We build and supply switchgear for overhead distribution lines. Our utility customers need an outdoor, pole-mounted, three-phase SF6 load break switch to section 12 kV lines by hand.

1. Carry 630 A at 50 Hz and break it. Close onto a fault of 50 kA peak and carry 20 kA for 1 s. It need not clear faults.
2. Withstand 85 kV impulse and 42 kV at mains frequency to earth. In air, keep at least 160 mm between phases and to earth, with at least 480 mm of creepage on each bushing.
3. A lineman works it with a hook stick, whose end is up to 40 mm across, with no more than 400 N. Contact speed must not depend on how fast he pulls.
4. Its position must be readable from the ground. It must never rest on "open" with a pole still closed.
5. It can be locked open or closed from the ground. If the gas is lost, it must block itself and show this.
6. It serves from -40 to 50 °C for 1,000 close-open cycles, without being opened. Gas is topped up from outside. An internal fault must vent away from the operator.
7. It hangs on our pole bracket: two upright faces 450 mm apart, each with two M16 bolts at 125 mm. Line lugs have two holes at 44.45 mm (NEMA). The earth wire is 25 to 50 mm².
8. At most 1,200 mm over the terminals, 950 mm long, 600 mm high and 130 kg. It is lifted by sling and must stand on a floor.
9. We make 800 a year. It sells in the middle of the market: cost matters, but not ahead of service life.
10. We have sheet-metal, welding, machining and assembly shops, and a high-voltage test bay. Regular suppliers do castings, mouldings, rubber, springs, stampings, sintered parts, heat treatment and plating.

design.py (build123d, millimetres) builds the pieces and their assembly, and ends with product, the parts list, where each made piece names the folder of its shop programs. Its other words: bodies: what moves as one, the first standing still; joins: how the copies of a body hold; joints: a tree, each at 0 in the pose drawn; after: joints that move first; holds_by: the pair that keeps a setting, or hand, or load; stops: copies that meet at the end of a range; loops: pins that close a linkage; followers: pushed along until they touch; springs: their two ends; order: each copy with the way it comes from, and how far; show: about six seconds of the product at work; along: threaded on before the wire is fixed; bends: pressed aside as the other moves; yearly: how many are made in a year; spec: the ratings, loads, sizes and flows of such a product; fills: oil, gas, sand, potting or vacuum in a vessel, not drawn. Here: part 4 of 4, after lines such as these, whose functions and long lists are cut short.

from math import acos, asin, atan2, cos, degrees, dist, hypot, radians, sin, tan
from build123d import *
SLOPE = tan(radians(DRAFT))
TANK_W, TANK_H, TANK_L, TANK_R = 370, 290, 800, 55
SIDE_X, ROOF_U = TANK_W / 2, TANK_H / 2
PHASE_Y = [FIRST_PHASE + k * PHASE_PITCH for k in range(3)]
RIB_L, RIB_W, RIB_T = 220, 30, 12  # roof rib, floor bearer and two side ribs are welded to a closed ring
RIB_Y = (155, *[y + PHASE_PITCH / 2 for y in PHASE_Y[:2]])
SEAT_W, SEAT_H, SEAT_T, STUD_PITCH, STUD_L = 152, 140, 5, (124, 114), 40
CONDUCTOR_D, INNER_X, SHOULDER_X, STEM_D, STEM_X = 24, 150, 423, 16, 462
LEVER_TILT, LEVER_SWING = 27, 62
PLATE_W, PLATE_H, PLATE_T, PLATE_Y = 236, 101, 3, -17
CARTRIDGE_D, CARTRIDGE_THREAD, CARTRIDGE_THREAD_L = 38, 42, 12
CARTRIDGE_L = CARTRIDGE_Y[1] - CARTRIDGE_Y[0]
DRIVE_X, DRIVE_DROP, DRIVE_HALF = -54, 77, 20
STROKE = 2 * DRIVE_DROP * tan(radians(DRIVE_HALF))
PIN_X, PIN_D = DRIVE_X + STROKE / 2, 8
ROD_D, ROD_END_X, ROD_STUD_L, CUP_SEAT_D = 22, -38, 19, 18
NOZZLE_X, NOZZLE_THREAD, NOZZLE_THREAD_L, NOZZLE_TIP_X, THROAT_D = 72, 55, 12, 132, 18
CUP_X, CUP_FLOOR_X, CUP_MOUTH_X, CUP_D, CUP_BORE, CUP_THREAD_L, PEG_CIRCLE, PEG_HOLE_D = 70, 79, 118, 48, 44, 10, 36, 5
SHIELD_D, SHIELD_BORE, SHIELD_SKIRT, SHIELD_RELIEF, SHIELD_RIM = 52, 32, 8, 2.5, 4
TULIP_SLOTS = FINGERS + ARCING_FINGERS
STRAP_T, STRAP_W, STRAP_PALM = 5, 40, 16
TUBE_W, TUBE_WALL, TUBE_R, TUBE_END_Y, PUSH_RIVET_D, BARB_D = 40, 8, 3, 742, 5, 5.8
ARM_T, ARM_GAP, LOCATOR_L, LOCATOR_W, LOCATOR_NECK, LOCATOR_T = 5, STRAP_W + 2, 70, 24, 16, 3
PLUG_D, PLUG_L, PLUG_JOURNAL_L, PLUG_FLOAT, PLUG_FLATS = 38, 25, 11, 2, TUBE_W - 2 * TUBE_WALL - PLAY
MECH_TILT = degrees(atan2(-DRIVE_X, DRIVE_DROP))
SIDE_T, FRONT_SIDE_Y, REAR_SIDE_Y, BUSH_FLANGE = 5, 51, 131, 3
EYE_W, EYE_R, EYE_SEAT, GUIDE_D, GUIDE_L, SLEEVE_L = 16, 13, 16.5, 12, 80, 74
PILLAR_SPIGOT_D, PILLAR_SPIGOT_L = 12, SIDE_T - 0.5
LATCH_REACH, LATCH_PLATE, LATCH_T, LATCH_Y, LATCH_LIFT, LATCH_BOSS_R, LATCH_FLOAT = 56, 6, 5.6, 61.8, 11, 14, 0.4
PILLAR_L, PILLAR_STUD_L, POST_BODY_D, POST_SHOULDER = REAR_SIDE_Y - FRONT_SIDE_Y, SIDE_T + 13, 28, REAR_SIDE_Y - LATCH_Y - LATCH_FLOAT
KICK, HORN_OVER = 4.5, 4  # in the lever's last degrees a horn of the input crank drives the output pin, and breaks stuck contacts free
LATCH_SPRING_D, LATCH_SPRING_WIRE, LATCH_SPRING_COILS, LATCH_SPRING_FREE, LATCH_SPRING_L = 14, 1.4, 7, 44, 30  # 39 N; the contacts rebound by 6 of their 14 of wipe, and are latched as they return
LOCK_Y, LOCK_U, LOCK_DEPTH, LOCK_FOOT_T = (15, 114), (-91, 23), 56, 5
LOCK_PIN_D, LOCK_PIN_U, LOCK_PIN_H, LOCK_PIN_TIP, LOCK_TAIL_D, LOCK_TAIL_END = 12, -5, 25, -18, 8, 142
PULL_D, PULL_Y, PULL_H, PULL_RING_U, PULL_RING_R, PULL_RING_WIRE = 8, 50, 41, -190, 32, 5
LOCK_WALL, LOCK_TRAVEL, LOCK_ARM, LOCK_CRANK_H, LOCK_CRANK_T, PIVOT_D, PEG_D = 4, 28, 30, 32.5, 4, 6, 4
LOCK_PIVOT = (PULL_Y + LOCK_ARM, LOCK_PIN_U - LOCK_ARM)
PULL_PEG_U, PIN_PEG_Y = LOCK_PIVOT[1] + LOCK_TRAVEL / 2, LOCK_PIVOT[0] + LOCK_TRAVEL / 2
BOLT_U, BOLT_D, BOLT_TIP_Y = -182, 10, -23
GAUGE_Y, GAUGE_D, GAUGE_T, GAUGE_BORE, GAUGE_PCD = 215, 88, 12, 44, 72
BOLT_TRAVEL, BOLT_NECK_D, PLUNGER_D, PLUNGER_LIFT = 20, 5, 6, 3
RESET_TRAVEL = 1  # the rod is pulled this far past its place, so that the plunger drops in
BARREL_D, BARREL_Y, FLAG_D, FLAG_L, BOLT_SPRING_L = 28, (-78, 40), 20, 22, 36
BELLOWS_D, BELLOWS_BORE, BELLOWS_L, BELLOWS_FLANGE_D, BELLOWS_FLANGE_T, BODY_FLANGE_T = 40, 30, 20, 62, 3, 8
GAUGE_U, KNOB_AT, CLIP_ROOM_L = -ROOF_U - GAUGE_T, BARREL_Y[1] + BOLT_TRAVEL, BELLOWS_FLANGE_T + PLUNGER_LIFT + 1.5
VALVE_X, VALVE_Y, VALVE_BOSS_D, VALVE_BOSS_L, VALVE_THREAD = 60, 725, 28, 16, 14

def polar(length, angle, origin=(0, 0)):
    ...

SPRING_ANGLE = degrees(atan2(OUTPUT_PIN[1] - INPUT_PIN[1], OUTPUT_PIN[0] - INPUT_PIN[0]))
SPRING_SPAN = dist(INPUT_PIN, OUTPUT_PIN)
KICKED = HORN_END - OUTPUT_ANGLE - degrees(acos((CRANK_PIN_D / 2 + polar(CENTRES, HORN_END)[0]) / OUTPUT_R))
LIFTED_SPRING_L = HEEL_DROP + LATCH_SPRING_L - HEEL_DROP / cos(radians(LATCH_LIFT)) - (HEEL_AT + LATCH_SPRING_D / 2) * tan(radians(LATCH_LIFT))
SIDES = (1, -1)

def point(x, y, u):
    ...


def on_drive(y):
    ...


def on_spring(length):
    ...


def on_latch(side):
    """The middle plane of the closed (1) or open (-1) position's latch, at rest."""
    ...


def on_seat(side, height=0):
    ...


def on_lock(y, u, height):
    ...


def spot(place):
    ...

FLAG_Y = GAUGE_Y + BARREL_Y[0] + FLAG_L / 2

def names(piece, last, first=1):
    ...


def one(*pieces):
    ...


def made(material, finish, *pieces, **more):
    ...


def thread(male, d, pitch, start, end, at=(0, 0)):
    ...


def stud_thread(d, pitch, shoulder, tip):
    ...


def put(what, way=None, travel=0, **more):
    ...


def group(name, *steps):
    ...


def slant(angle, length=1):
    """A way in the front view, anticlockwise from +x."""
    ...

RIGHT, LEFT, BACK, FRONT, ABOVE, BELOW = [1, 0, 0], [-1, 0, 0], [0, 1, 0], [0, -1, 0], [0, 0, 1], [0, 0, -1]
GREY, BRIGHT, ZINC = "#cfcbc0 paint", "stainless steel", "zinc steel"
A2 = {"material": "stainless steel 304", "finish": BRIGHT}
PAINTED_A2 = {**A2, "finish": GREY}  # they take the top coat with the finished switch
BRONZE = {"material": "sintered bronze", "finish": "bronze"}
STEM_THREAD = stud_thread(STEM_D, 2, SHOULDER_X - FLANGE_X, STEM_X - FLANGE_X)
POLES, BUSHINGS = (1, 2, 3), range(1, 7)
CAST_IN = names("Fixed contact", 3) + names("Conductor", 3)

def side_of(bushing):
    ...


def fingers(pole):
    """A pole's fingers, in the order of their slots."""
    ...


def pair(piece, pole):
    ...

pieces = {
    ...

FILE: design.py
    **made("copper ETP", "silver", "Fixed contact", threads=[STEM_THREAD]),
    **made("copper CuCr1Zr", "silver", "Moving contact", threads=[stud_thread(10, 1.5, ROD_END_X, ROD_END_X - ROD_STUD_L)]),
    **made("copper ETP", "silver", "Contact finger"),
    **made("aluminium 6061-T6", "aluminium", "Contact cup", threads=[stud_thread(NOZZLE_THREAD, 1.5, NOZZLE_X, NOZZLE_X + NOZZLE_THREAD_L), stud_thread(CUP_D, 1, CUP_MOUTH_X - CUP_THREAD_L, CUP_MOUTH_X)]),
    **made("brass C360", "brass", "Shield ring", threads=[thread(False, CUP_D, 1, -SHIELD_SKIRT, -SHIELD_RELIEF)]),
    **made("tungsten-copper contact", "#8a7468 metal", "Pin tip", "Arcing finger"),
    **made("PTFE", "white plastic", "Nozzle", threads=[thread(False, NOZZLE_THREAD, 1.5, 0, NOZZLE_THREAD_L)]),
    **made("PTFE", "white plastic", "Rod bush"),
    **made("PC", "clear", "Puffer cylinder"),
    **made("cast epoxy", "#7a3b24 plastic", "Bushing core", "Interrupter base", "End cap"),
    **made("silicone HTV", "#3a3433 rubber", "Bushing sheds"),
    **made("rubber EPDM", "black rubber", "Bushing gasket", "Refill flap"),
    **made("aramid paper", "#d9cfa8 plastic", "Flange cushion"),
    **made("foam", "black rubber", "Weather ring"),  # EPDM foam
    **made("rubber PU", "#c98a2b rubber", "Buffer"),
    **made("cast polyurethane", "black plastic", "Potting"),
    **made("pultruded GRP", "#b9b27a paint", "Drive tube"),
    **made("G10 laminate", "#b9b27a paint", "Drive lever", "Locator"),
    **made("aluminium A356", "aluminium", "Coupling"),
    **made("aluminium A356", GREY, "Lock housing", "Pressure body"),
    **made("aluminium 6061-T6", "red paint", "Warning flag"),
    **made("brass C360", "brass", "Seal cartridge", threads=[thread(True, CARTRIDGE_THREAD, 1.5, CARTRIDGE_L - CARTRIDGE_THREAD_L, CARTRIDGE_L)]),
    **made("mild steel S235", ZINC, "Frame", "Leg cleat", "Bearing boss", "Front side plate", "Pilot ring", "Rear side plate", "Spring seat", "Output flange"),
    **made("structural steel S355", ZINC, "Rest pin"),
    **made("alloy steel 42CrMo4", ZINC, "Output shaft"),
    **made("free-cutting steel 11SMnPb30", ZINC, "Latch spacer", "Shaft spacer", "Bearing plug"),
    **made("steel C45", ZINC, "Plate pillar", "Latch post", threads=[stud_thread(10, 1.5, -PILLAR_SPIGOT_L, -PILLAR_STUD_L), stud_thread(10, 1.5, PILLAR_L + PILLAR_SPIGOT_L, PILLAR_L + PILLAR_STUD_L)]),
    **made("case-hardening steel 16MnCr5", "blackened steel", "Input crank", "Input hub", "Input pin", "Stop peg", "Output crank", "Output hub", "Output pin", "Striker plate", "Guard peg", "Latch", "Guide sleeve", "Guide rod"),
    **made("alloy steel 42CrMo4", "blackened steel", "Drive pin"),
    **made("spring steel", "blackened steel", "Main spring", "Closed latch spring", "Open latch spring"),
    "Seat stud": {"bought": "weld stud M10x40, ISO 13918 RD", **PAINTED_A2, "threads": [thread(True, 10, 1.5, STUD_L, 5)]},
    "Small stud": {"bought": "weld stud M6x16, ISO 13918 RD", **PAINTED_A2, "threads": [thread(True, 6, 1, 16, 4)]},
    **{piece: {"bought": size, **A2} for piece, size in {
        "Terminal washer": "spring washer DIN 7980, 16.2x24.4x3.5", "Terminal nut": "ISO4035 M16",
        "Earth bolt": "ISO4017 M8x25", "Earth nut": "ISO4035 M8", "Disc bolt": "ISO4017 M6x14", "Gauge screw": "ISO4762 M5x16", "Hub pin": "ISO2338 10x40", "Pointer screw": "ISO7380 M5x8",
        "Locating pin": "ISO2338 10x18", "Lock peg": "ISO2338 4x16", "Flag pin": "ISO2338 3x18", "Rating rivet": "RIVET 3x6.8", "Plunger clip": "DIN6799 4", "Reset knob": "DIN466 M6"}.items()},
    **{piece: {"bought": size, **PAINTED_A2} for piece, size in {
        "Clamp nut": "ISO4032 M10", "Small washer": "ISO7089 M6", "Small nut": "ISO4032 M6", "Detent rivet": "RIVET 3x4.8"}.items()},

    **{piece: {"bought": size} for piece, size in {
        "Cage bolt": "ISO4017 M8x12", "Frame bolt": "ISO4017 M8x16", "Cleat bolt": "ISO4017 M8x20", "Mechanism bolt": "ISO4017 M10x25", "Mechanism nut": "ISO7040 M10",
        "Base bolt": "ISO4017 M8x45", "Base washer": "ISO7089 M8", "Base nut": "ISO7040 M8",
        "Strap nut": "ISO4032 M10", "Strap bolt": "ISO4017 M12x25", "Coupling screw": "ISO4762 M8x16", "Coupling pin": "ISO2338 8x16", "Pillar nut": "ISO4032 M10",
        "Drive pin clip": "DIN6799 6", "Mechanism clip": "DIN6799 12"}.items()},
    **{piece: {"bought": f"conical spring washer DIN 6796, {size}", "material": "spring steel", "finish": ZINC} for piece, size in {
        "Strap washer": "10.5x23x2.5", "Palm washer": "13x29x3", "Pillar washer": "10.5x23x2.5", "Lock washer": "8.4x18x2"}.items()},
    "Clamp washer": {"bought": "conical spring washer DIN 6796, 10.5x23x2.5", "material": "stainless spring steel 301", "finish": GREY},
    "Strap": {"bought": "flexible laminated copper connector 40x5, foils 0.1, 630 A, tinned press-welded palms", "material": "copper ETP", "finish": "tin"},
    "Garter spring": {"bought": "garter spring 33x4, wire 0.8", "material": "stainless spring steel 301", "finish": BRIGHT, "grams": 5},
    "Shaft circlip": {"bought": "circlip DIN 471 25x1.2", "material": "stainless spring steel 301", "finish": BRIGHT, "flexible": True},
    "Hub circlip": {"bought": "circlip DIN 471 32x1.5", "material": "spring steel", "finish": "blackened steel", "flexible": True},
    "Crank screw": {"bought": "shoulder screw 6x5, M5", **A2, "threads": [thread(True, 5, 0.8, 0, -9)]},
    "Locator rivet": {"bought": "nylon snap rivet 5x15, grip 11", "material": "PA6", "finish": "white plastic"},
    # The flanged bushes are bought in the next stock length and faced back
    "Journal bush": {"bought": "flanged sintered bronze bush 16x22x10", **BRONZE},
    "Output bush": {"bought": "flanged sintered bronze bush 25x32x12", **BRONZE},
    "Hub bush": {"bought": "flanged sintered bronze bush 32x38x12", **BRONZE},
    "Shaft bush": {"bought": "PTFE-lined wrapped bush 25x28x10", **BRONZE},
    # Fibre-filled, so that they shrink little more than their aluminium seats, and stay tight at -40 C
    **{piece: {"bought": f"polymer plain bush {size}, fibre-filled PPS with PTFE", "material": "PPS-GF40", "finish": "light grey plastic"} for piece, size in {
        "Plunger bush": "6x8x10", "Barrel bush": "10x12x15", "Nose bush": "12x14x10", "Tail bush": "8x10x5", "Pull rod bush": "8x10x5"}.items()},
    "Piston ring": {"bought": "split PTFE piston ring 78x82x4", "material": "PTFE", "finish": "white plastic", "flexible": True},
    "Nozzle pin": {"bought": "slotted spring pin ISO 8752 4x65", "material": "stainless spring steel 301", "finish": BRIGHT},
    **{piece: {"bought": size, "material": "rubber EPDM"} for piece, size in {
        "Shaft O-ring": "ORING 24.5x3", "Cartridge O-ring": "ORING 33.5x2.5", "Gauge O-ring": "ORING 50x2.5", "Disc O-ring": "ORING 70x2.5"}.items()},
    "Bellows": {"bought": "formed metal bellows 40x30, 23 long, ply 0.1, 7 N/mm", **A2, "grams": 10},
    "Rupture disc": {"bought": "rupture disc DN60, 0.2 MPa, for full vacuum", "material": "stainless steel 316", "finish": BRIGHT},
    "Valve washer": {"bought": "copper sealing washer DIN 7603 14x20x1.5", "material": "copper", "finish": "copper"},
    "Fill valve": {"bought": "self-closing SF6 fill valve M14x1.5", "material": "brass C360", "finish": "brass", "threads": [thread(True, VALVE_THREAD, 1.5, 0, -13), thread(True, 16, 1.5, 24, 11)]},
    "Valve cap": {"bought": "sealing cap M16x1.5", "material": "brass C360", "finish": "brass", "threads": [thread(False, 16, 1.5, 0, 12)]},
    "Sieve bag": {"bought": "molecular sieve bag, 80 g", "material": "fabric", "finish": "white fabric", "grams": 80},  # zeolite beads in cloth
}

bodies = {
    "tank": [],
    "lever": one("Lever", "Lever hub", "Hub pin", "Pointer", "Pointer lug", "Pointer screw", "Rating plate", "Weather ring", "Input shaft", "Input crank", "Input hub", "Input pin", "Hub circlip", "Shaft circlip")
    + names("Stop peg", 2) + names("Rating rivet", 2) + ["Mechanism clip-2"],
    "drive shaft": one("Output crank", "Output hub", "Output pin", "Striker plate", "Output shaft", "Output flange", "Shaft spacer", "Coupling", "Potting", "Drive tube", "Bearing plug")
    + names("Guard peg", 2) + names("Coupling screw", 2) + names("Coupling pin", 2) + names("Drive lever", 6) + names("Locator", 3) + names("Locator rivet", 3) + ["Mechanism clip-1", "Mechanism clip-3"],
    "guide sleeve": one("Guide sleeve"),
    "guide rod": one("Guide rod"),
    "closed latch": ["Latch-1"],
    "open latch": ["Latch-2"],
    **{f"contact {k}": [f"{piece}-{k}" for piece in ("Moving contact", "Contact cup", "Shield ring", "Nozzle", "Nozzle pin", "Piston ring", "Drive pin", "Strap washer", "Strap nut")]
       + fingers(k) + pair("Finger comb", k) + pair("Garter spring", k) + pair("Drive pin clip", k) for k in POLES},
    "pull ring": one("Pull rod", "Pull ring", "Lock peg"),
    "lock crank": one("Lock crank"),
    "lock pin": ["Lock pin-1", "Lock peg-2"],
    "plunger": one("Plunger", "Plunger clip"),
    "pressure rod": one("Pressure rod", "Warning flag", "Flag pin", "Reset knob"),
}

# Welds are TIG, studs drawn-arc; the pin tips are silver-brazed by induction, with the rod in a cooled jaw, before it is plated and cast in; glue is two-part epoxy.
# Bushing seats, gauge pad and disc seat are welded at bore and rim, so that no gas passes under them or reaches a tapped hole.
# Every thread without a spring washer, lock nut or cross pin is set in threadlocker, except the valve cap and those that carry current.
# On copper and epoxy, dry: strap nuts are tightened to 18 N m, strap bolts to 45, terminal nuts to 40 and base nuts to 10, and no further.
joins = [
    *[[c, "Tank shell-1", "weld"] for c in one("Front plate", "Rear plate", "Earth lug", "Gauge pad", "Valve boss") + names("Bushing seat", 6) + names("Roof rib", 3) + names("Floor bearer", 3) + names("Side rib", 6)
      + names("Hanger", 2) + names("Carrying handle", 4) + names("Skid leg", 4) + names("Small stud", 5)],
    *[[c, "Front plate-1", "weld"] for c in ["Shaft boss-1", *names("Front rib", 2)]],
    *[[f"Locating pin-{k}", f"Front rib-{k}", "press"] for k in (1, 2)],
    *[[c, "Rear plate-1", "weld"] for c in ["Disc seat-1", *names("Rear rib", 2)]],
    *[[f"Side rib-{k + 1}", f"{bar}-{k % 3 + 1}", "weld"] for k in range(6) for bar in ("Roof rib", "Floor bearer")],
    *[[f"Seat stud-{k + 1}", f"Bushing seat-{k // 4 + 1}", "weld"] for k in range(24)],
    *[[f"Lifting hook-{k + 1}", f"Hanger-{k // 2 + 1}", "weld"] for k in range(4)],
    *[[f"Skid collar-{k + 1}", c, "weld"] for k in range(4) for c in (f"Skid leg-{k + 1}", f"Skid runner-{k // 2 + 1}")],
    *[[*two, "overmould"] for k, rod in zip(BUSHINGS, CAST_IN) for two in ((f"Bushing core-{k}", rod), (f"Bushing sheds-{k}", f"Bushing core-{k}"))],
    *[[f"Pin tip-{k}", f"Fixed contact-{k}", "braze"] for k in POLES],
    *[[f"Puffer cylinder-{k}", c, "glue"] for k in POLES for c in ("Interrupter base-1", f"End cap-{k}")],
    *[["Interrupter base-1", f"Rod bush-{k}", "overmould"] for k in POLES],
    *[[f"Nozzle pin-{k}", f"Contact cup-{k}", "press"] for k in POLES],
    *[[f"Locator rivet-{k}", "Drive tube-1", "snap"] for k in POLES],
    ["Bearing plug-1", "Drive tube-1", "glue"], ["Potting-1", "Drive tube-1", "glue"], ["Potting-1", "Coupling-1", "glue"],
    ["Bearing boss-1", "Frame-1", "weld"], ["Journal bush-2", "Frame-1", "press"], ["Journal bush-2", "Bearing boss-1", "press"], ["Output bush-1", "Rear side plate-1", "press"],
    *[[c, "Front side plate-1", "press"] for c in one("Journal bush", "Hub bush")],
    *[[c, "Front side plate-1", "weld"] for c in names("Spring seat", 2) + names("Rest pin", 2) + one("Pilot ring")],
    *[[c, "Input crank-1", "weld"] for c in names("Stop peg", 2)], *[[c, "Output crank-1", "weld"] for c in names("Guard peg", 2) + one("Striker plate")],
    *[[f"{end} {piece}-1", f"{end} crank-1", "weld"] for end in ("Input", "Output") for piece in ("hub", "pin")], ["Output flange-1", "Output shaft-1", "weld"],
    *[[c, "Output flange-1", "press"] for c in names("Coupling pin", 2)], *[[c, "Seal cartridge-1", "press"] for c in names("Shaft bush", 2)],
    ["Lever hub-1", "Lever-1", "weld"], ["Pointer lug-1", "Lever hub-1", "weld"], ["Hub pin-1", "Lever hub-1", "press"],
    *[[c, "Lock housing-1", "press"] for c in one("Nose bush", "Tail bush") + names("Pull rod bush", 2)],
    ["Pull ring-1", "Pull rod-1", "weld"], ["Lock peg-1", "Pull rod-1", "press"], ["Lock peg-2", "Lock pin-1", "press"],
    ["Bellows-1", "Bellows flange-1", "weld"], ["Flag pin-1", "Pressure rod-1", "press"],
    *[[c, "Pressure body-1", "press"] for c in one("Plunger bush") + names("Barrel bush", 2)],
]

tank_steps = [
    put("Tank shell-1"),
    put(names("Side rib", 3), LEFT, 60), put(names("Side rib", 6, 4), RIGHT, 60), put(names("Roof rib", 3), BELOW, 30), put(names("Floor bearer", 3), ABOVE, 30),
    put(names("Bushing seat", 3), RIGHT, 30), put(names("Bushing seat", 6, 4), LEFT, 30),
    group("front end", put("Front plate-1"), put("Shaft boss-1", FRONT, 50), put(names("Front rib", 2), BACK, 30), put(names("Locating pin", 2), BACK, 30)),
    put("@front end", FRONT, 80),
    put(names("Seat stud", 12) + names("Small stud", 3), RIGHT, 30), put(names("Seat stud", 24, 13), LEFT, 30),
    put(one("Gauge pad", "Valve boss") + names("Small stud", 5, 4), BELOW, 30),
    put(names("Hanger", 2) + names("Carrying handle", 4), ABOVE, 60), put(names("Lifting hook", 4), ABOVE, 80), put("Earth lug-1", ABOVE, 80),
    *[step for k in (1, 2) for step in (
        group(f"skid {k}", put(f"Skid runner-{k}"), put(f"Skid collar-{2 * k - 1}", FRONT, 30), put(f"Skid collar-{2 * k}", BACK, 30), put(f"Skid leg-{2 * k - 1}", FRONT, 30), put(f"Skid leg-{2 * k}", BACK, 30)),
        put(f"@skid {k}", BELOW, 50))],
]

# Crank pins, spring guide, cams and latches are put together with PFPE grease, which bears arced SF6 and -40 C.
mechanism_steps = [
    put("Rear side plate-1"), put("Output bush-1", FRONT, 20),
    group("output shaft", put("Output shaft-1"), put("Output flange-1", BACK, 20)), put("@output shaft", BACK, 120),
    group("output crank", put("Output crank-1"), put(one("Output hub", "Output pin") + names("Guard peg", 2), FRONT, 20), put("Striker plate-1", FRONT, 70)), put("@output crank", FRONT, 100),
    put("Shaft spacer-1", FRONT, 90), put(names("Buffer", 2), FRONT, 40), put(names("Plate pillar", 2) + names("Latch post", 2), FRONT, 90),
    put(names("Pillar washer", 4), BACK, 20), put(names("Pillar nut", 4), BACK, 20),
    group("spring unit", put("Guide sleeve-1"), put("Main spring-1", slant(SPRING_ANGLE - MECH_TILT), 90), put("Guide rod-1", slant(SPRING_ANGLE - MECH_TILT), 100)),
    put("@spring unit", FRONT, 80), put("Mechanism clip-1", RIGHT, 25),
    group("input crank", put("Input crank-1"), put("Input hub-1", FRONT, 20), put(one("Input pin") + names("Stop peg", 2), BACK, 20)), put("@input crank", FRONT, 70), put("Mechanism clip-2", ABOVE, 25),
    put(names("Latch", 2), FRONT, 40), put(names("Latch spacer", 2), FRONT, 30),
    group("front side", put("Front side plate-1"), put("Pilot ring-1", FRONT, 20), put(names("Spring seat", 2) + names("Rest pin", 2), BACK, 20), put(one("Journal bush", "Hub bush"), BACK, 20)),
    put("@front side", FRONT, 40), put(names("Pillar washer", 8, 5), FRONT, 20), put(names("Pillar nut", 8, 5), FRONT, 20), put("Hub circlip-1", FRONT, 10), put("Mechanism clip-3", BELOW, 25),
    put(one("Closed latch spring", "Open latch spring"), BACK, 20),
]

shaft_steps = [
    put("Drive tube-1"),
    *[step for k in POLES for step in (
        group(f"lever pair {k}", put(f"Locator-{k}"), put(f"Drive lever-{2 * k - 1}", path=[slant(90 - DRIVE_HALF, 10), [0, -30, 0]]), put(f"Drive lever-{2 * k}", path=[slant(90 - DRIVE_HALF, 10), [0, 30, 0]])),
        put(f"@lever pair {k}", BACK, TUBE_END_Y - PHASE_Y[k - 1] + LOCATOR_L), put(f"Locator rivet-{k}", slant(90 - DRIVE_HALF), 20))],
    # A jig with the output shaft's face and pilot holds coupling and tube, and the plug's journal in line with them, until the potting has set.
    put("Bearing plug-1", BACK, 40), group("filled socket", put("Coupling-1"), put("Potting-1", in_place="poured")), put("@filled socket", FRONT, 40),
]


def tulip_steps(k):
    """The fingers are laid in with contact grease."""
    laid = [put(copy, [0, *polar(1, 90 + n * 360 / TULIP_SLOTS)], 10) for n, copy in enumerate(fingers(k))]
    return [put(fingers(k)[0]), put(pair("Finger comb", k), BELOW, 10), *laid[1:], put(pair("Garter spring", k), in_place="opened")]


interrupter_steps = [
    put("Interrupter base-1"), put(names("Rod bush", 3), LEFT, 30),  # the bushes stand in the mould, and the base is cast round them
    *[step for k in POLES for step in (
        group(f"moving contact {k}", put(f"Moving contact-{k}"), put(f"Contact cup-{k}", RIGHT, 25), group(f"tulip {k}", *tulip_steps(k)), put(f"@tulip {k}", RIGHT, 45),
              put(f"Shield ring-{k}", RIGHT, 15), put(f"Nozzle-{k}", RIGHT, 55), put(f"Nozzle pin-{k}", ABOVE, 75), put(f"Piston ring-{k}", RIGHT, 35)),
        put(f"Refill flap-{k}", RIGHT, 20), put(f"@moving contact {k}", RIGHT, 90))],
    put(names("Puffer cylinder", 3), RIGHT, 130), put(names("End cap", 3), RIGHT, 20),
]

module_steps = [
    put("Frame-1"), put("Bearing boss-1", BACK, 10),
    group("drive line", *mechanism_steps, group("insulating shaft", *shaft_steps), put("@insulating shaft", BACK, 30),
          *[put(copy, path=[[0, 20, 0], [side * 14, 0, 0], [0, 0, 230]]) for piece in ("Coupling pin", "Coupling screw") for copy, side in zip(names(piece, 2), SIDES)]),
    put("@drive line", path=[[0, PLUG_FLOAT - PLUG_JOURNAL_L, 0], [0, 0, 170]]), put("Journal bush-2", BACK, 20),
    put(names("Mechanism bolt", 2), path=[[0, 53, 0], [0, 0, 260]]), put(names("Mechanism nut", 2), path=[[0, -20, 0], [0, 0, -40]]),
    group("interrupters", *interrupter_steps), put("@interrupters", ABOVE, 150),
    put(names("Leg cleat", 2), RIGHT, 20), put(names("Base bolt", 4), RIGHT, 55), *[put(names(piece, 4), path=[[-16, 0, 0], [0, 0, -10], [-76, 0, 0], [0, 0, 250]]) for piece in ("Base washer", "Base nut")],
    put(names("Drive pin", 3), BACK, 65), put(names("Drive pin clip", 6), ABOVE, 15),
    put(names("Strap", 3), LEFT, 30), put(names("Strap washer", 3), LEFT, 20), put(names("Strap nut", 3), LEFT, 20),
    put(names("Palm washer", 3), RIGHT, 10), put(names("Strap bolt", 3), RIGHT, 35),
]


def bushing_steps(k):
    out, inward = side_of(k), [-v for v in side_of(k)]
    tip = [put(f"Pin tip-{k}", LEFT, 10)] if k in POLES else []
    return [
        # Core and sheds are moulded in place round the rod
        group(f"bushing {k}", put(CAST_IN[k - 1]), *tip, put(f"Bushing core-{k}", out, 330), put(f"Bushing sheds-{k}", out, 280),
              put(f"Bushing gasket-{k}", inward, 110), put(f"Flange cushion-{k}", out, 280), put(f"Backing plate-{k}", out, 290), put(f"Clamp plate-{k}", out, 290)),
        put(f"@bushing {k}", out, 140), put(names("Clamp washer", 4 * k, 4 * k - 3), out, 20), put(names("Clamp nut", 4 * k, 4 * k - 3), out, 20),
    ]


order = [
    *tank_steps,
    group("module", *module_steps), put("@module", BACK, TANK_L),  # its front end hangs on the shaft boss, free of the floor
    group("cartridge", put("Seal cartridge-1"), put("Shaft O-ring-1", BACK, 25), put("Shaft O-ring-2", FRONT, 25), put("Shaft bush-1", FRONT, 15), put("Shaft bush-2", BACK, 15),
          put("Cartridge O-ring-1", BACK, 15), put("Input shaft-1", BACK, 80), put("Shaft circlip-1", BACK, 40)),
    put("@cartridge", FRONT, 90),
    # Mandrels in the bored right-hand seats hold each tulip on its axis while the frame is shimmed and screwed down.
    *[put(shim, BACK, TANK_L - y + RIB_W) for shim, y in zip(names("Frame shim", 2), RIB_Y[1:])],
    *[put(names(piece, 2), path=[[0, 0, 58], [-45, 0, 0], [0, TANK_L, 0]]) for piece in ("Lock washer", "Frame bolt")],
    *[put(two, path=[[0, 0, 30], [0, TANK_L, 0]]) for two in (names("Lock washer", 4, 3), names("Cleat bolt", 2))],
    *[step for k in BUSHINGS for step in bushing_steps(k)],
    group("absorber", put("Absorber cage-1"), put("Sieve bag-1", ABOVE, 35)), put("@absorber", BACK, 280), put(names("Lock washer", 6, 5), BELOW, 15), put(names("Cage bolt", 2), BELOW, 15),
    group("rear end", put("Rear plate-1"), put(names("Rear rib", 2), FRONT, 30), put("Disc seat-1", BACK, 40)), put("@rear end", BACK, 50),
    put("Disc O-ring-1", BACK, 30), put("Rupture disc-1", BACK, 30), put("Disc ring-1", BACK, 30), put(names("Disc bolt", 6), BACK, 30),
    put("Valve washer-1", BELOW, 10), put("Fill valve-1", BELOW, 20), put("Valve cap-1", BELOW, 20),
    group("pressure lock", put("Pressure body-1"), put("Plunger bush-1", ABOVE, 25), put("Barrel bush-1", FRONT, 80), put("Barrel bush-2", BACK, 20), put("Rod spring-1", FRONT, 70),
          group("flagged rod", put("Pressure rod-1"), put("Warning flag-1", BACK, 160), put("Flag pin-1", RIGHT, 25)), put("@flagged rod", FRONT, 160), put("Reset knob-1", BACK, 20),
          group("sensor", put("Bellows flange-1"), put("Bellows-1", ABOVE, 10), put("Plunger spring-1", ABOVE, 30), put("Plunger-1", ABOVE, 55), put("Plunger clip-1", LEFT, 15)), put("@sensor", ABOVE, 35)),
    put("Gauge O-ring-1", BELOW, 10), put("@pressure lock", BELOW, 40), put(names("Gauge screw", 4), BELOW, 25),
    put("Position plate-1", FRONT, 70, turn={"at": point(0, PLATE_Y, -ROOF_U - 9), "axis": LEFT, "angle": 22}),  # hooked over the rod, and swung up onto its studs
    put(names("Small washer", 5, 4), BELOW, 20), put(names("Small nut", 5, 4), BELOW, 20),
    group("manual lock", put("Lock housing-1"), put("Nose bush-1", FRONT, 20), put("Tail bush-1", BACK, 15), put("Pull rod bush-1", BELOW, 15), put("Pull rod bush-2", path=[[0, 0, -12], [-LOCK_DEPTH, 0, 0]]),
          put("Detent spring-1", LEFT, 60), put(names("Detent rivet", 2), [SLOPE, -1, 0], 15),
          group("ring and rod", put("Pull rod-1"), put("Pull ring-1", BELOW, 10)), put("@ring and rod", BELOW, 85), put("Lock peg-1", LEFT, 55),
          put("Lock crank-1", LEFT, 45), put("Crank screw-1", LEFT, 50), put("Lock pin-1", FRONT, 135), put("Lock peg-2", LEFT, 45)),
    put("@manual lock", RIGHT, 40), put(names("Small washer", 3), RIGHT, 60), put(names("Small nut", 3), RIGHT, 60),
    put("Weather ring-1", FRONT, 40),
    group("hand lever", put("Lever-1"), put("Lever hub-1", BACK, 20), put("Pointer lug-1", BACK, 40), put("Pointer-1", slant(-90 - LEVER_TILT), 60), put("Pointer screw-1", FRONT, 20),
          put("Rating plate-1", FRONT, 10), put(names("Rating rivet", 2), FRONT, 15)),
    put("@hand lever", FRONT, 40), put("Hub pin-1", slant(180 - MECH_TILT - LEVER_SWING / 2), 45),
    *[put(names(piece, last, last - 2), side_of(last), 50) for last in (3, 6) for piece in ("Terminal collar", "Terminal", "Terminal washer", "Terminal nut")],
    put(names("Terminal nut", 9, 7), RIGHT, 20), put(names("Terminal nut", 12, 10), LEFT, 20),
    group("pinch bolt", put("Earth bolt-1"), put("Earth nut-1", BELOW, 25)), put("@pinch bolt", ABOVE, 25),
]

# Each pole carries 630 A at 12 kV: terminal, collar, conductor, strap, moving contact, fingers, fixed contact, collar, terminal.
# The tank is earthed at its lug. There is no auxiliary supply, motor or wiring.
product = {
    "name": "Pole-mounted SF6 load break switch, 12 kV 630 A",
    "yearly": 800,
    "pieces": pieces,
    "bodies": bodies,
    "joins": joins,
    "joints": [
        # Either way, the lever charges the spring and frees the latch 5 degrees before its stop. The spring then throws the drive shaft; should that stick, the horn starts it
        {"name": "lever", "type": "hinge", "on": "tank", "moves": "lever", "at": point(0, 0, 0), "axis": FRONT, "range": [0, LEVER_SWING], "after": {"drive shaft": KICKED}},
        {"name": "drive shaft", "type": "hinge", "on": "tank", "moves": "drive shaft", "at": spot(on_drive(REAR_SIDE_Y)), "axis": FRONT, "range": [0, 2 * DRIVE_HALF], "after": {"lever": LEVER_SWING - KICK}},
        {"name": "spring swing", "type": "hinge", "on": "lever", "moves": "guide sleeve", "at": spot(on_spring(0)), "axis": FRONT},
        {"name": "spring stroke", "type": "slide", "on": "guide sleeve", "moves": "guide rod", "at": spot(on_spring(SLEEVE_L)), "axis": slant(SPRING_ANGLE - MECH_TILT)},
        {"name": "closed latch", "type": "hinge", "on": "tank", "moves": "closed latch", "at": spot(on_latch(1)), "axis": BACK, "range": [0, LATCH_LIFT]},
        {"name": "open latch", "type": "hinge", "on": "tank", "moves": "open latch", "at": spot(on_latch(-1)), "axis": FRONT, "range": [-LATCH_LIFT, 0]},
        *[{"name": f"contact {k}", "type": "slide", "on": "tank", "moves": f"contact {k}", "at": point(0, y, 0), "axis": LEFT, "range": [0, STROKE]} for k, y in zip(POLES, PHASE_Y)],
        {"name": "pull ring", "type": "slide", "on": "tank", "moves": "pull ring", "at": spot(on_lock(PULL_Y, LOCK_U[0], PULL_H)), "axis": BELOW, "range": [0, LOCK_TRAVEL], "holds_by": ["Detent spring-1", "Pull rod-1"]},
        {"name": "lock crank", "type": "hinge", "on": "tank", "moves": "lock crank", "at": spot(on_lock(*LOCK_PIVOT, LOCK_CRANK_H)), "axis": RIGHT},
        {"name": "lock pin", "type": "slide", "on": "tank", "moves": "lock pin", "at": spot(on_lock(LOCK_Y[0], LOCK_PIN_U, LOCK_PIN_H)), "axis": FRONT},
        {"name": "plunger", "type": "slide", "on": "tank", "moves": "plunger", "at": point(0, GAUGE_Y, GAUGE_U), "axis": ABOVE, "range": [0, PLUNGER_LIFT], "holds_by": "load"},
        {"name": "pressure rod", "type": "slide", "on": "tank", "moves": "pressure rod", "at": point(0, GAUGE_Y, BOLT_U), "axis": FRONT, "range": [-RESET_TRAVEL, BOLT_TRAVEL], "after": {"plunger": PLUNGER_LIFT}},
    ],
    "loops": [
        {"between": ["guide rod", "drive shaft"], "at": spot(on_spring(SPRING_SPAN)), "axis": FRONT},
        *[{"type": "slot", "between": ["drive shaft", f"contact {k}"], "at": point(PIN_X, y, 0), "axis": FRONT, "along": slant(90 - DRIVE_HALF)} for k, y in zip(POLES, PHASE_Y)],
        {"type": "slot", "between": ["lock crank", "pull ring"], "at": spot(on_lock(PULL_Y, PULL_PEG_U, LOCK_CRANK_H + LOCK_CRANK_T / 2)), "axis": RIGHT, "along": [0, -LOCK_ARM, LOCK_TRAVEL / 2]},
        {"type": "slot", "between": ["lock crank", "lock pin"], "at": spot(on_lock(PIN_PEG_Y, LOCK_PIN_U, LOCK_CRANK_H + LOCK_CRANK_T / 2)), "axis": RIGHT, "along": [0, LOCK_TRAVEL / 2, LOCK_ARM]},
    ],
    "followers": [
        {"joint": "closed latch", "between": ["Latch-1", "Input crank-1", "Output pin-1", "Rest pin-1"], "toward": -1},
        {"joint": "open latch", "between": ["Latch-2", "Input crank-1", "Output pin-1", "Rest pin-2"], "toward": -1},
    ],
    "stops": [
        {"joint": "lever", "at": 0, "between": ["Stop peg-2", "Buffer-2"]},
        {"joint": "lever", "at": LEVER_SWING, "between": ["Stop peg-1", "Buffer-1"]},
        {"joint": "drive shaft", "at": 0, "between": ["Output crank-1", "Buffer-1"]},
        {"joint": "drive shaft", "at": 2 * DRIVE_HALF, "between": ["Output crank-1", "Buffer-2"]},
        {"joint": "pull ring", "at": 0, "between": ["Lock pin-1", "Lock housing-1"]},
        {"joint": "pull ring", "at": LOCK_TRAVEL, "between": ["Lock peg-1", "Lock housing-1"]},
        {"joint": "plunger", "at": 0, "between": ["Plunger-1", "Pressure rod-1"]},
        {"joint": "plunger", "at": PLUNGER_LIFT, "between": ["Plunger clip-1", "Bellows flange-1"]},
        {"joint": "pressure rod", "at": -RESET_TRAVEL, "between": ["Warning flag-1", "Pressure body-1"]},
        {"joint": "pressure rod", "at": BOLT_TRAVEL, "between": ["Reset knob-1", "Pressure body-1"]},
    ],
    "springs": [
        {"copy": "Main spring-1", "from": ["guide sleeve", spot(on_spring(EYE_SEAT))], "to": ["guide rod", spot(on_spring(SPRING_SPAN - EYE_SEAT))]},
        {"copy": "Closed latch spring-1", "from": ["tank", spot(on_seat(1))], "to": ["closed latch", spot(on_seat(1, LATCH_SPRING_L))]},
        {"copy": "Open latch spring-1", "from": ["tank", spot(on_seat(-1))], "to": ["open latch", spot(on_seat(-1, LIFTED_SPRING_L))]},
        *[{"copy": c, "from": ["tank", point(0, GAUGE_Y, GAUGE_U)], "to": ["plunger", point(0, GAUGE_Y, GAUGE_U + BELLOWS_L)]} for c in one("Plunger spring", "Bellows")],
        *[{"copy": f"Strap-{k}", "from": ["tank", point(STRAP_T / 2 - INNER_X, y, 0)], "to": [f"contact {k}", point(ROD_END_X - STRAP_T / 2, y, 0)]} for k, y in zip(POLES, PHASE_Y)],
        {"copy": "Rod spring-1", "from": ["pressure rod", point(0, FLAG_Y + FLAG_L / 2, BOLT_U)], "to": ["tank", point(0, FLAG_Y + FLAG_L / 2 + BOLT_SPRING_L, BOLT_U)]},
    ],
    "bends": [["Detent spring-1", "Pull rod-1"]],
    "fills": [{"in": "Tank shell-1", "of": "SF6 gas", "litres": 66}],
    "order": order,
    "show": [
        {"move": {"lever": LEVER_SWING - KICK, "drive shaft": 0}, "seconds": 1.5},
        {"move": {"lever": LEVER_SWING, "drive shaft": 2 * DRIVE_HALF}, "seconds": 0.4},
        {"move": {"pull ring": LOCK_TRAVEL}, "seconds": 0.6},
        {"move": {"pull ring": 0}, "seconds": 0.6},
        {"move": {"lever": KICK, "drive shaft": 2 * DRIVE_HALF}, "seconds": 1.5},
        {"move": {"lever": 0, "drive shaft": 0}, "seconds": 0.4},
        {"move": {"plunger": PLUNGER_LIFT}, "seconds": 0.5},
        {"move": {"pressure rod": BOLT_TRAVEL}, "seconds": 0.5},
    ],
    "spec": {
        "grams": 105000,
        "size": [1056, None, None],
        "volts": 12000, "amps": 630, "hz": 50, "ka": 20, "bil_kv": 85, "watts_lost": 145, "use": "outdoor", "celsius": [-40, 50],
        "mates": [[c, "NEMA pad 2"] for c in names("Terminal", 6)],
        "work": [{"drive": "drive shaft", "by": "spring", "out": "contact 2", "travel": STROKE}, {"drive": "pull ring", "by": "hand", "out": "lock pin", "travel": LOCK_TRAVEL}],
        "loads": [{"in": "Tank shell-1", "bar": 0.7}, {"joint": "lever", "newtons": 343}],
    },
}
